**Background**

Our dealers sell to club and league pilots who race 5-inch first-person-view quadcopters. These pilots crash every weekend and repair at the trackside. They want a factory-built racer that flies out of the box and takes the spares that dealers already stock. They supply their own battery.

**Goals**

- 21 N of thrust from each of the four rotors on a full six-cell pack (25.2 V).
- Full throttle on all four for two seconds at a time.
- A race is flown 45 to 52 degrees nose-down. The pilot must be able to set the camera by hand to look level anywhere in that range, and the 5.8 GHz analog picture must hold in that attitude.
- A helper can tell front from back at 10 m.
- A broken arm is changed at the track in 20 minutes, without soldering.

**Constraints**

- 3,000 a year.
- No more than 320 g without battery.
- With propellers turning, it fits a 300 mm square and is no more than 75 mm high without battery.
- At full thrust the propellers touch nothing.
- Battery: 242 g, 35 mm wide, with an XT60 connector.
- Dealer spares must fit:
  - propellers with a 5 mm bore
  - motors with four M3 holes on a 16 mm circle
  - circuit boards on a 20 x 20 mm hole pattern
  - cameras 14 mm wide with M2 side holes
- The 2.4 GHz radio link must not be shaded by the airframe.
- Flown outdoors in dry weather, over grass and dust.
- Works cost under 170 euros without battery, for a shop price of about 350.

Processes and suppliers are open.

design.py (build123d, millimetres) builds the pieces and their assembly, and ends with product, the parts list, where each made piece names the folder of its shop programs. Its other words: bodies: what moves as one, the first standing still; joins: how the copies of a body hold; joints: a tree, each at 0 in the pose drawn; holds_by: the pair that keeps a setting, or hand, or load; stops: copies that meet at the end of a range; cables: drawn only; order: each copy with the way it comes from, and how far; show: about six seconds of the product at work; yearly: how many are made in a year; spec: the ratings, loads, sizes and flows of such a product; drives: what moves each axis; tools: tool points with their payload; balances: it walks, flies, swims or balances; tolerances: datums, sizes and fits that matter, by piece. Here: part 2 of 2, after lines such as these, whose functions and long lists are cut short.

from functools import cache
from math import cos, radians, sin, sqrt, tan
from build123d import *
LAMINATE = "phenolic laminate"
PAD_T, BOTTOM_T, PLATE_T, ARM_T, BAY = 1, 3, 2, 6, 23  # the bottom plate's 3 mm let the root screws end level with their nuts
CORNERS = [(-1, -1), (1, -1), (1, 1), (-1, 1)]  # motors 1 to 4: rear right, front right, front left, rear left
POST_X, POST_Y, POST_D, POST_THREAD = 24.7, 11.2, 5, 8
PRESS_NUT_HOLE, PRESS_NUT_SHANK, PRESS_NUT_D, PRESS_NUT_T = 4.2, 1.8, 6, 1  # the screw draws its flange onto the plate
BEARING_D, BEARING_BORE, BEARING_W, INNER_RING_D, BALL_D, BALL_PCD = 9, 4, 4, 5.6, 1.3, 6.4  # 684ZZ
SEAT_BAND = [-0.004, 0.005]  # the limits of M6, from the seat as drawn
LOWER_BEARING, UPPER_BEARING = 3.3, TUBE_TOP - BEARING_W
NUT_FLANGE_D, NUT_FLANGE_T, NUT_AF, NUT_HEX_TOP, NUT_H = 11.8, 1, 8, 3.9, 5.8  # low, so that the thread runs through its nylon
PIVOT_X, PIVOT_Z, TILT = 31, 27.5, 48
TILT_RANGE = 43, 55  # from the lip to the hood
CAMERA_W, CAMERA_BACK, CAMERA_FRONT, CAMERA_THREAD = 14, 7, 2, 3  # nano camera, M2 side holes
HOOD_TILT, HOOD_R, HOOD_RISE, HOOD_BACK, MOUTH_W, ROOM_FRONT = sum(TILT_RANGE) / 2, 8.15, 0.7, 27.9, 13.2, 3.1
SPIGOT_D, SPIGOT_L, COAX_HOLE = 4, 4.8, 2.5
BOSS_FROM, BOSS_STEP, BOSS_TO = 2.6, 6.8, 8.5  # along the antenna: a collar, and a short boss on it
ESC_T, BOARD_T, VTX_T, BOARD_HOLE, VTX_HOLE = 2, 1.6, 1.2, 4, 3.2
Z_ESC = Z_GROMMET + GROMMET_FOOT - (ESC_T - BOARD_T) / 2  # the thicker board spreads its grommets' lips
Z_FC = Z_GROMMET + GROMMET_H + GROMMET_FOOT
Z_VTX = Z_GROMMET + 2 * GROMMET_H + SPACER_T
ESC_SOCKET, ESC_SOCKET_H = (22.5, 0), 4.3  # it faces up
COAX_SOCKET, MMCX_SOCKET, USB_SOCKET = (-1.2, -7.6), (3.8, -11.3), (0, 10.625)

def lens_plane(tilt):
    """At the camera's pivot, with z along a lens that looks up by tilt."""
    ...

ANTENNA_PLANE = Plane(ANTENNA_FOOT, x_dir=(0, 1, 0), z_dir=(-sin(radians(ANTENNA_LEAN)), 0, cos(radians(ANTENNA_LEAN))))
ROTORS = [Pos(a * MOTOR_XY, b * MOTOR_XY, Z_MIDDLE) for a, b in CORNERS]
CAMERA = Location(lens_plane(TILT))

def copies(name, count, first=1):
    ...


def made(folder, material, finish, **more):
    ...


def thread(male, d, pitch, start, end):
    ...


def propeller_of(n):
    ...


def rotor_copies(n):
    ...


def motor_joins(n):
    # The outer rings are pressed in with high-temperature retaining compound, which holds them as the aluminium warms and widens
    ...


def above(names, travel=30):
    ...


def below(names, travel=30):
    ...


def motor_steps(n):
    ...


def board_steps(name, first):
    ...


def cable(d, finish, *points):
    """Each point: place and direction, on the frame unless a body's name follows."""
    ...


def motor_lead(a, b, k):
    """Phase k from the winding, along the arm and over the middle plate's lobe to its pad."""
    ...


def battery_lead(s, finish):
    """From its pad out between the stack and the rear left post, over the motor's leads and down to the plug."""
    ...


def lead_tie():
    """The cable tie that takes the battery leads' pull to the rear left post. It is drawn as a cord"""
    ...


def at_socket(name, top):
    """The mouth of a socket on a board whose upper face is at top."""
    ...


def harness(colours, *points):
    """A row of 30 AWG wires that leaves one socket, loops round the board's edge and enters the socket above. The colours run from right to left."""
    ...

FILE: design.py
def camera_lead(k, colour):
    row, back = Vector(0, k - 1), Vector(lens_plane(TILT).z_dir) * -1
    start, end = (CAMERA * Pos(0, CAMERA_W / 2 - 1.5, -CAMERA_BACK)).position, at_socket("camera", Z_VTX + VTX_T)
    return cable(0.7, f"{colour} rubber", (start + row, back, "camera"), (start + row + (-3.6, 0, 0.8), (-0.6, 0, 0.8)), (end + row, (-1, 0, 0)))


FRAME = LAMINATE, "#1b1b1d plastic"
WHITE, BLACK = "#f2f2f2 plastic", "#141414 plastic"
STATOR = "wound stator 2207 of a brushless motor, 12 slots, 2100 rpm/V, 25.2 V 49.5 A"
NANO_CAMERA = "FPV nano camera 14 x 14, 5 V 0.6 W"
N = range(1, 5)

product = {
    "name": "5-inch 6S FPV racing quadcopter",
    "yearly": 3000,
    "pieces": {
        "Bottom plate": made("bottom_plate", *FRAME),
        "Middle plate": made("middle_plate", *FRAME),
        "Top plate": made("top_plate", *FRAME),
        "Arm": made("arm", *FRAME),
        "Post": made("post", "aluminium 6061-T6", "#3a3a3c anodised aluminium", threads=[thread(False, 3, 0.5, [0, 0, 0], [0, 0, POST_THREAD]), thread(False, 3, 0.5, [0, 0, BAY], [0, 0, BAY - POST_THREAD])]),
        "Battery pad": made("battery_pad", "rubber EPDM", "black rubber"),
        "Wire cover": made("wire_cover", "PC", "#2c2c2e plastic"),
        "Motor base": made("motor_base", "aluminium 7075-T6", "#4c4949 anodised aluminium"),
        "Bell": made("bell", "aluminium 7075-T6", "#555151 anodised aluminium", inside="#00b8a2 anodised aluminium"),
        "Flux ring": made("flux_ring", "mild steel S235", "nickel"),
        "Shaft": made("shaft", "stainless steel 420", "stainless steel"),
        "Propeller CCW": made("propeller_ccw", "PC", "#858585 plastic"),
        "Propeller CW": made("propeller_cw", "PC", "#858585 plastic"),
        "Camera pod": made("camera_pod", "TPU", WHITE),
        "Fin": made("fin", "TPU", WHITE),
        "Antenna holder": made("antenna_holder", "TPU", BLACK),
        "Speed controller": made("speed_controller", "FR4", BLACK),
        "Flight controller": made("flight_controller", "FR4", BLACK),
        "Video transmitter": made("video_transmitter", "FR4", "#2f4a22 plastic"),
        "Stator core": {"bought": STATOR, "material": "electrical steel M270-35A", "finish": "#23402f paint", "grams": 8.3},
        "Stator winding": {"bought": STATOR, "material": "copper", "finish": "copper", "grams": 7},
        "Magnet": {"bought": "arc magnet N52H 3.9 x 7.5 x 1, nickel-plated", "material": "neodymium", "finish": "nickel", "grams": 0.22},
        "Bearing outer ring": {"bought": "BEARING 684"},
        "Bearing inner ring": {"bought": "BEARING 684"},
        "Shaft O-ring": {"bought": "ORING 4x1"},
        "Shaft washer": {"bought": "ISO7089 M2.5", "finish": "brass"},
        "Shaft screw": {"bought": "ISO7380 M2.5x5 with thread lock"},
        "Propeller nut": {"bought": "low flanged nylon-insert lock nut M5", "material": "steel", "finish": "chrome", "grams": 1.7, "threads": [thread(False, 5, 0.8, [0, 0, 0], [0, 0, NUT_H])]},
        "Motor washer": {"bought": "ISO7089 M3", "finish": "nickel"},
        "Motor screw": {"bought": "ISO7380 M3x10 with thread lock", "finish": "nickel"},
        "Post screw": {"bought": "ISO10642 M3x16 with thread lock", "finish": "nickel"},
        "Root screw": {"bought": "ISO10642 M3x12 with thread lock", "finish": "nickel"},
        "Top screw": {"bought": "ISO7380 M3x8 with thread lock", "finish": "nickel"},
        "Fin screw": {"bought": "ISO7380 M3x10 with thread lock", "finish": "nickel"},
        "Press nut": {"bought": "flanged knurled press-in nut M3, hardened steel", "material": "steel", "finish": "zinc steel", "grams": 0.26,
                      "threads": [thread(False, 3, 0.5, [0, 0, PRESS_NUT_T], [0, 0, -PRESS_NUT_SHANK])]},
        "Stack screw": {"bought": "ISO7380 M3x25", "finish": "blackened steel"},
        "Stack washer": {"bought": "ISO7089 M3", "finish": "blackened steel"},
        "Stack base nut": {"bought": "ISO4035 M3", "finish": "blackened steel"},
        "Stack nut": {"bought": "ISO10511 M3", "finish": "blackened steel"},
        "Stack spacer": {"bought": "nylon spacer 3.2 x 6 x 1.5", "material": "PA6", "finish": BLACK, "grams": 0.03},
        "Grommet": {"bought": "silicone grommet M3 x 6.6 for 4 mm holes", "material": "silicone", "finish": "black rubber", "grams": 0.13},
        "Lead sleeve": {"bought": "heat-shrink sleeve 5 x 6.5", "material": "rubber", "finish": "black rubber", "grams": 0.03},
        "Camera": {"bought": NANO_CAMERA, "material": "ABS", "finish": BLACK, "grams": 3.7,
                   "threads": [thread(False, 2, 0.4, [s * CAMERA_W / 2, 0, 0], [s * (CAMERA_W / 2 - CAMERA_THREAD), 0, 0]) for s in (-1, 1)]},
        "Lens glass": {"bought": NANO_CAMERA, "material": "glass", "finish": "#0b1a22 plastic", "grams": 0.3},
        "Camera screw": {"bought": "button head socket screw M2x4 with nylon patch", "material": "steel", "finish": "nickel", "grams": 0.14, "threads": [thread(True, 2, 0.4, [0, 0, 0], [0, 0, -4])]},
        "Antenna": {"bought": "5.8 GHz circularly polarised stub antenna with coax", "material": "PC", "finish": BLACK, "grams": 3},
        "Battery plug": {"bought": "XT60 plug, male, 60 A", "material": "PA6", "finish": BLACK, "grams": 3.7},
    },
    "bodies": {"frame": ["Middle plate-1"], **{f"rotor {n}": rotor_copies(n) for n in N}, "camera": ["Camera-1", "Lens glass-1", *copies("Camera screw", 2)]},
    # "glue" is double-sided tape under the wire covers and the pad, which peel off
    "joins": [*[join for n in N for join in motor_joins(n)], ["Battery pad-1", "Bottom plate-1", "glue"], ["Antenna-1", "Antenna holder-1", "press"],
              *[["Antenna holder-1", f"Post-{n}", "press"] for n in (1, 4)], *[["Camera pod-1", f"Post-{n}", "press"] for n in (2, 3)]],
    "joints": [
        *[{"name": f"rotor {n}", "type": "hinge", "on": "frame", "moves": f"rotor {n}", "at": list(ROTORS[n - 1].position), "axis": [0, 0, 1]} for n in N],
        {"name": "camera tilt", "type": "hinge", "on": "frame", "moves": "camera", "at": [PIVOT_X, 0, PIVOT_Z], "axis": [0, -1, 0],
         "range": [end - TILT for end in TILT_RANGE], "holds_by": ["Camera screw-1", "Camera pod-1"]}],
    "stops": [{"joint": "camera tilt", "at": end - TILT, "between": ["Camera-1", "Camera pod-1"]} for end in TILT_RANGE],
    # 2100 rpm/V is 4.5 N mm an ampere: 0.11 N m at 25 A, 0.22 at 49.5 A; 52,900 rpm unloaded at 25.2 V
    "drives": [{"joint": f"rotor {n}", "by": [f"Stator core-{n}", f"Flux ring-{n}"], "rated": 0.11, "peak": 0.22, "speed": 52900 * 6, "brake": False} for n in N],
    # The payload is the battery. Its strap, packed loose, passes between the lower plates and lies in their side notches
    "tools": [{"on": "Battery pad-1", "at": [0, 0, 0], "payload_kg": 0.242}],
    "balances": True,
    "tolerances": {"Motor base": {"features": [{"at": [0, 0, z + BEARING_W / 2], "size": SEAT_BAND} for z in (LOWER_BEARING, UPPER_BEARING)]}},
    # Rails: 25.2 V from the battery by the XT60 plug and two 12 AWG leads to the speed controller: 7 A in hover, 198 A for a second or two
    #   of full throttle, limited at 235 A. 25.2 V 0.25 A by the 8-way harness to the flight controller, which makes 5 V 1.05 A and from it 3.3 V 0.25 A;
    # Camera: 5 V and video by three wires to the transmitter, and the video by the 6-way harness through the flight controller's on-screen display and back.
    # Antenna: coax from the transmitter. Gyro and receiver sit on the flight controller.
    # There is no brake, fan, fuse, buzzer or stop button: the radio or a lost link disarms the motors, the motors beep, and the display shows voltage, current and warnings.
    "cables": [
        *[motor_lead(a, b, k) for a, b in CORNERS for k in range(3)],
        battery_lead(1, "red rubber"), battery_lead(-1, "black rubber"), lead_tie(),
        *harness(["black", "red", *["white"] * 6], (Vector(*ESC_SOCKET, Z_ESC + ESC_T + ESC_SOCKET_H), (-0.1, 0, 1)), (Vector(19.8, 0, 24), (-1, 0, 0.2)),
                 (at_socket("FC to ESC", Z_FC + BOARD_T), (-1, 0, 0))),
        *harness(["yellow", "yellow", "white", "white", "red", "black"], (at_socket("FC to VTX", Z_FC + BOARD_T), (-1, 0, 0)), (Vector(-16.7, 0, 27.9), (0, 0, 1)),
                 (at_socket("VTX to FC", Z_VTX + VTX_T), (1, 0, 0))),
        *[camera_lead(k, colour) for k, colour in enumerate(["black", "red", "yellow"])],
        cable(1.1, "black rubber", ((*COAX_SOCKET, Z_VTX + VTX_T + 1.8), (-1, 0.4, 0)), ((-8, -5.6, 30.8), (-1, 0, 0)), ((-14, -5.6, 30.5), (-1, 0, -0.2)),
              ((-19.5, -4, 26.9), (-0.7, 0.5, -0.6)), ((-23.2, -0.7, 25.8), (-1, 0.6, 0.2)), (ANTENNA_PLANE.offset(BOSS_TO - SPIGOT_L).origin, ANTENNA_PLANE.z_dir)),
    ],
    "order": [
        {"put": ["Middle plate-1"]}, above(copies("Press nut", 4), 5), below(copies("Stack washer", 4), 5), below(copies("Stack screw", 4)), above(copies("Stack base nut", 4)),
        below(["Arm-2", "Arm-4"], 10), below(["Arm-1", "Arm-3"], 10), below(["Bottom plate-1"], 10), below(copies("Root screw", 4), 15),
        below(copies("Post screw", 4), 20), above(copies("Post", 4), 10),
        *[step for n in N for step in motor_steps(n)], above(copies("Lead sleeve", 4), 3),
        *board_steps("Speed controller", 1), above(copies("Wire cover", 4), 6), *board_steps("Flight controller", 5),
        above(copies("Stack spacer", 4), 10), above(["Video transmitter-1"], 10), above(copies("Stack nut", 4), 10),
        {"group": "pod", "steps": [{"put": ["Camera pod-1"]}, {"put": ["Camera-1", "Lens glass-1"], "from": [-cos(radians(HOOD_TILT)), 0, -sin(radians(HOOD_TILT))], "travel": 40},
                                   *[{"put": [f"Camera screw-{k}"], "from": [0, s, 0], "travel": 10} for k, s in ((1, -1), (2, 1))]]},
        above(["@pod"]), above(["Antenna holder-1"], 12), {"put": ["Antenna-1"], "from": list(ANTENNA_PLANE.z_dir), "travel": 12},
        above(["Top plate-1"]), above(["Fin-1"]), above(copies("Top screw", 2) + copies("Fin screw", 2), 12),
        below(["Battery pad-1"], 5), {"put": ["Battery plug-1"], "from": [1, 0, 0], "travel": 15}, above([propeller_of(n) for n in N], 15), above(copies("Propeller nut", 4), 10)],
    "show": [
        {"move": {"camera tilt": TILT_RANGE[0] - TILT}, "seconds": 0.8}, {"move": {"camera tilt": 0}, "seconds": 0.7},
        {"move": {f"rotor {n}": 360 * (1 if n % 2 else -1) for n in N}, "seconds": 1.5},
        {"move": {f"rotor {n}": 2880 * (1 if n % 2 else -1) for n in N}, "seconds": 3, "steady": True}],
    "spec": {"grams": 297, "volts": 25.2, "loads": [{"on": f"Shaft-{n}", "newtons": 21, "way": [0, 0, 1]} for n in N]},  # full thrust
}
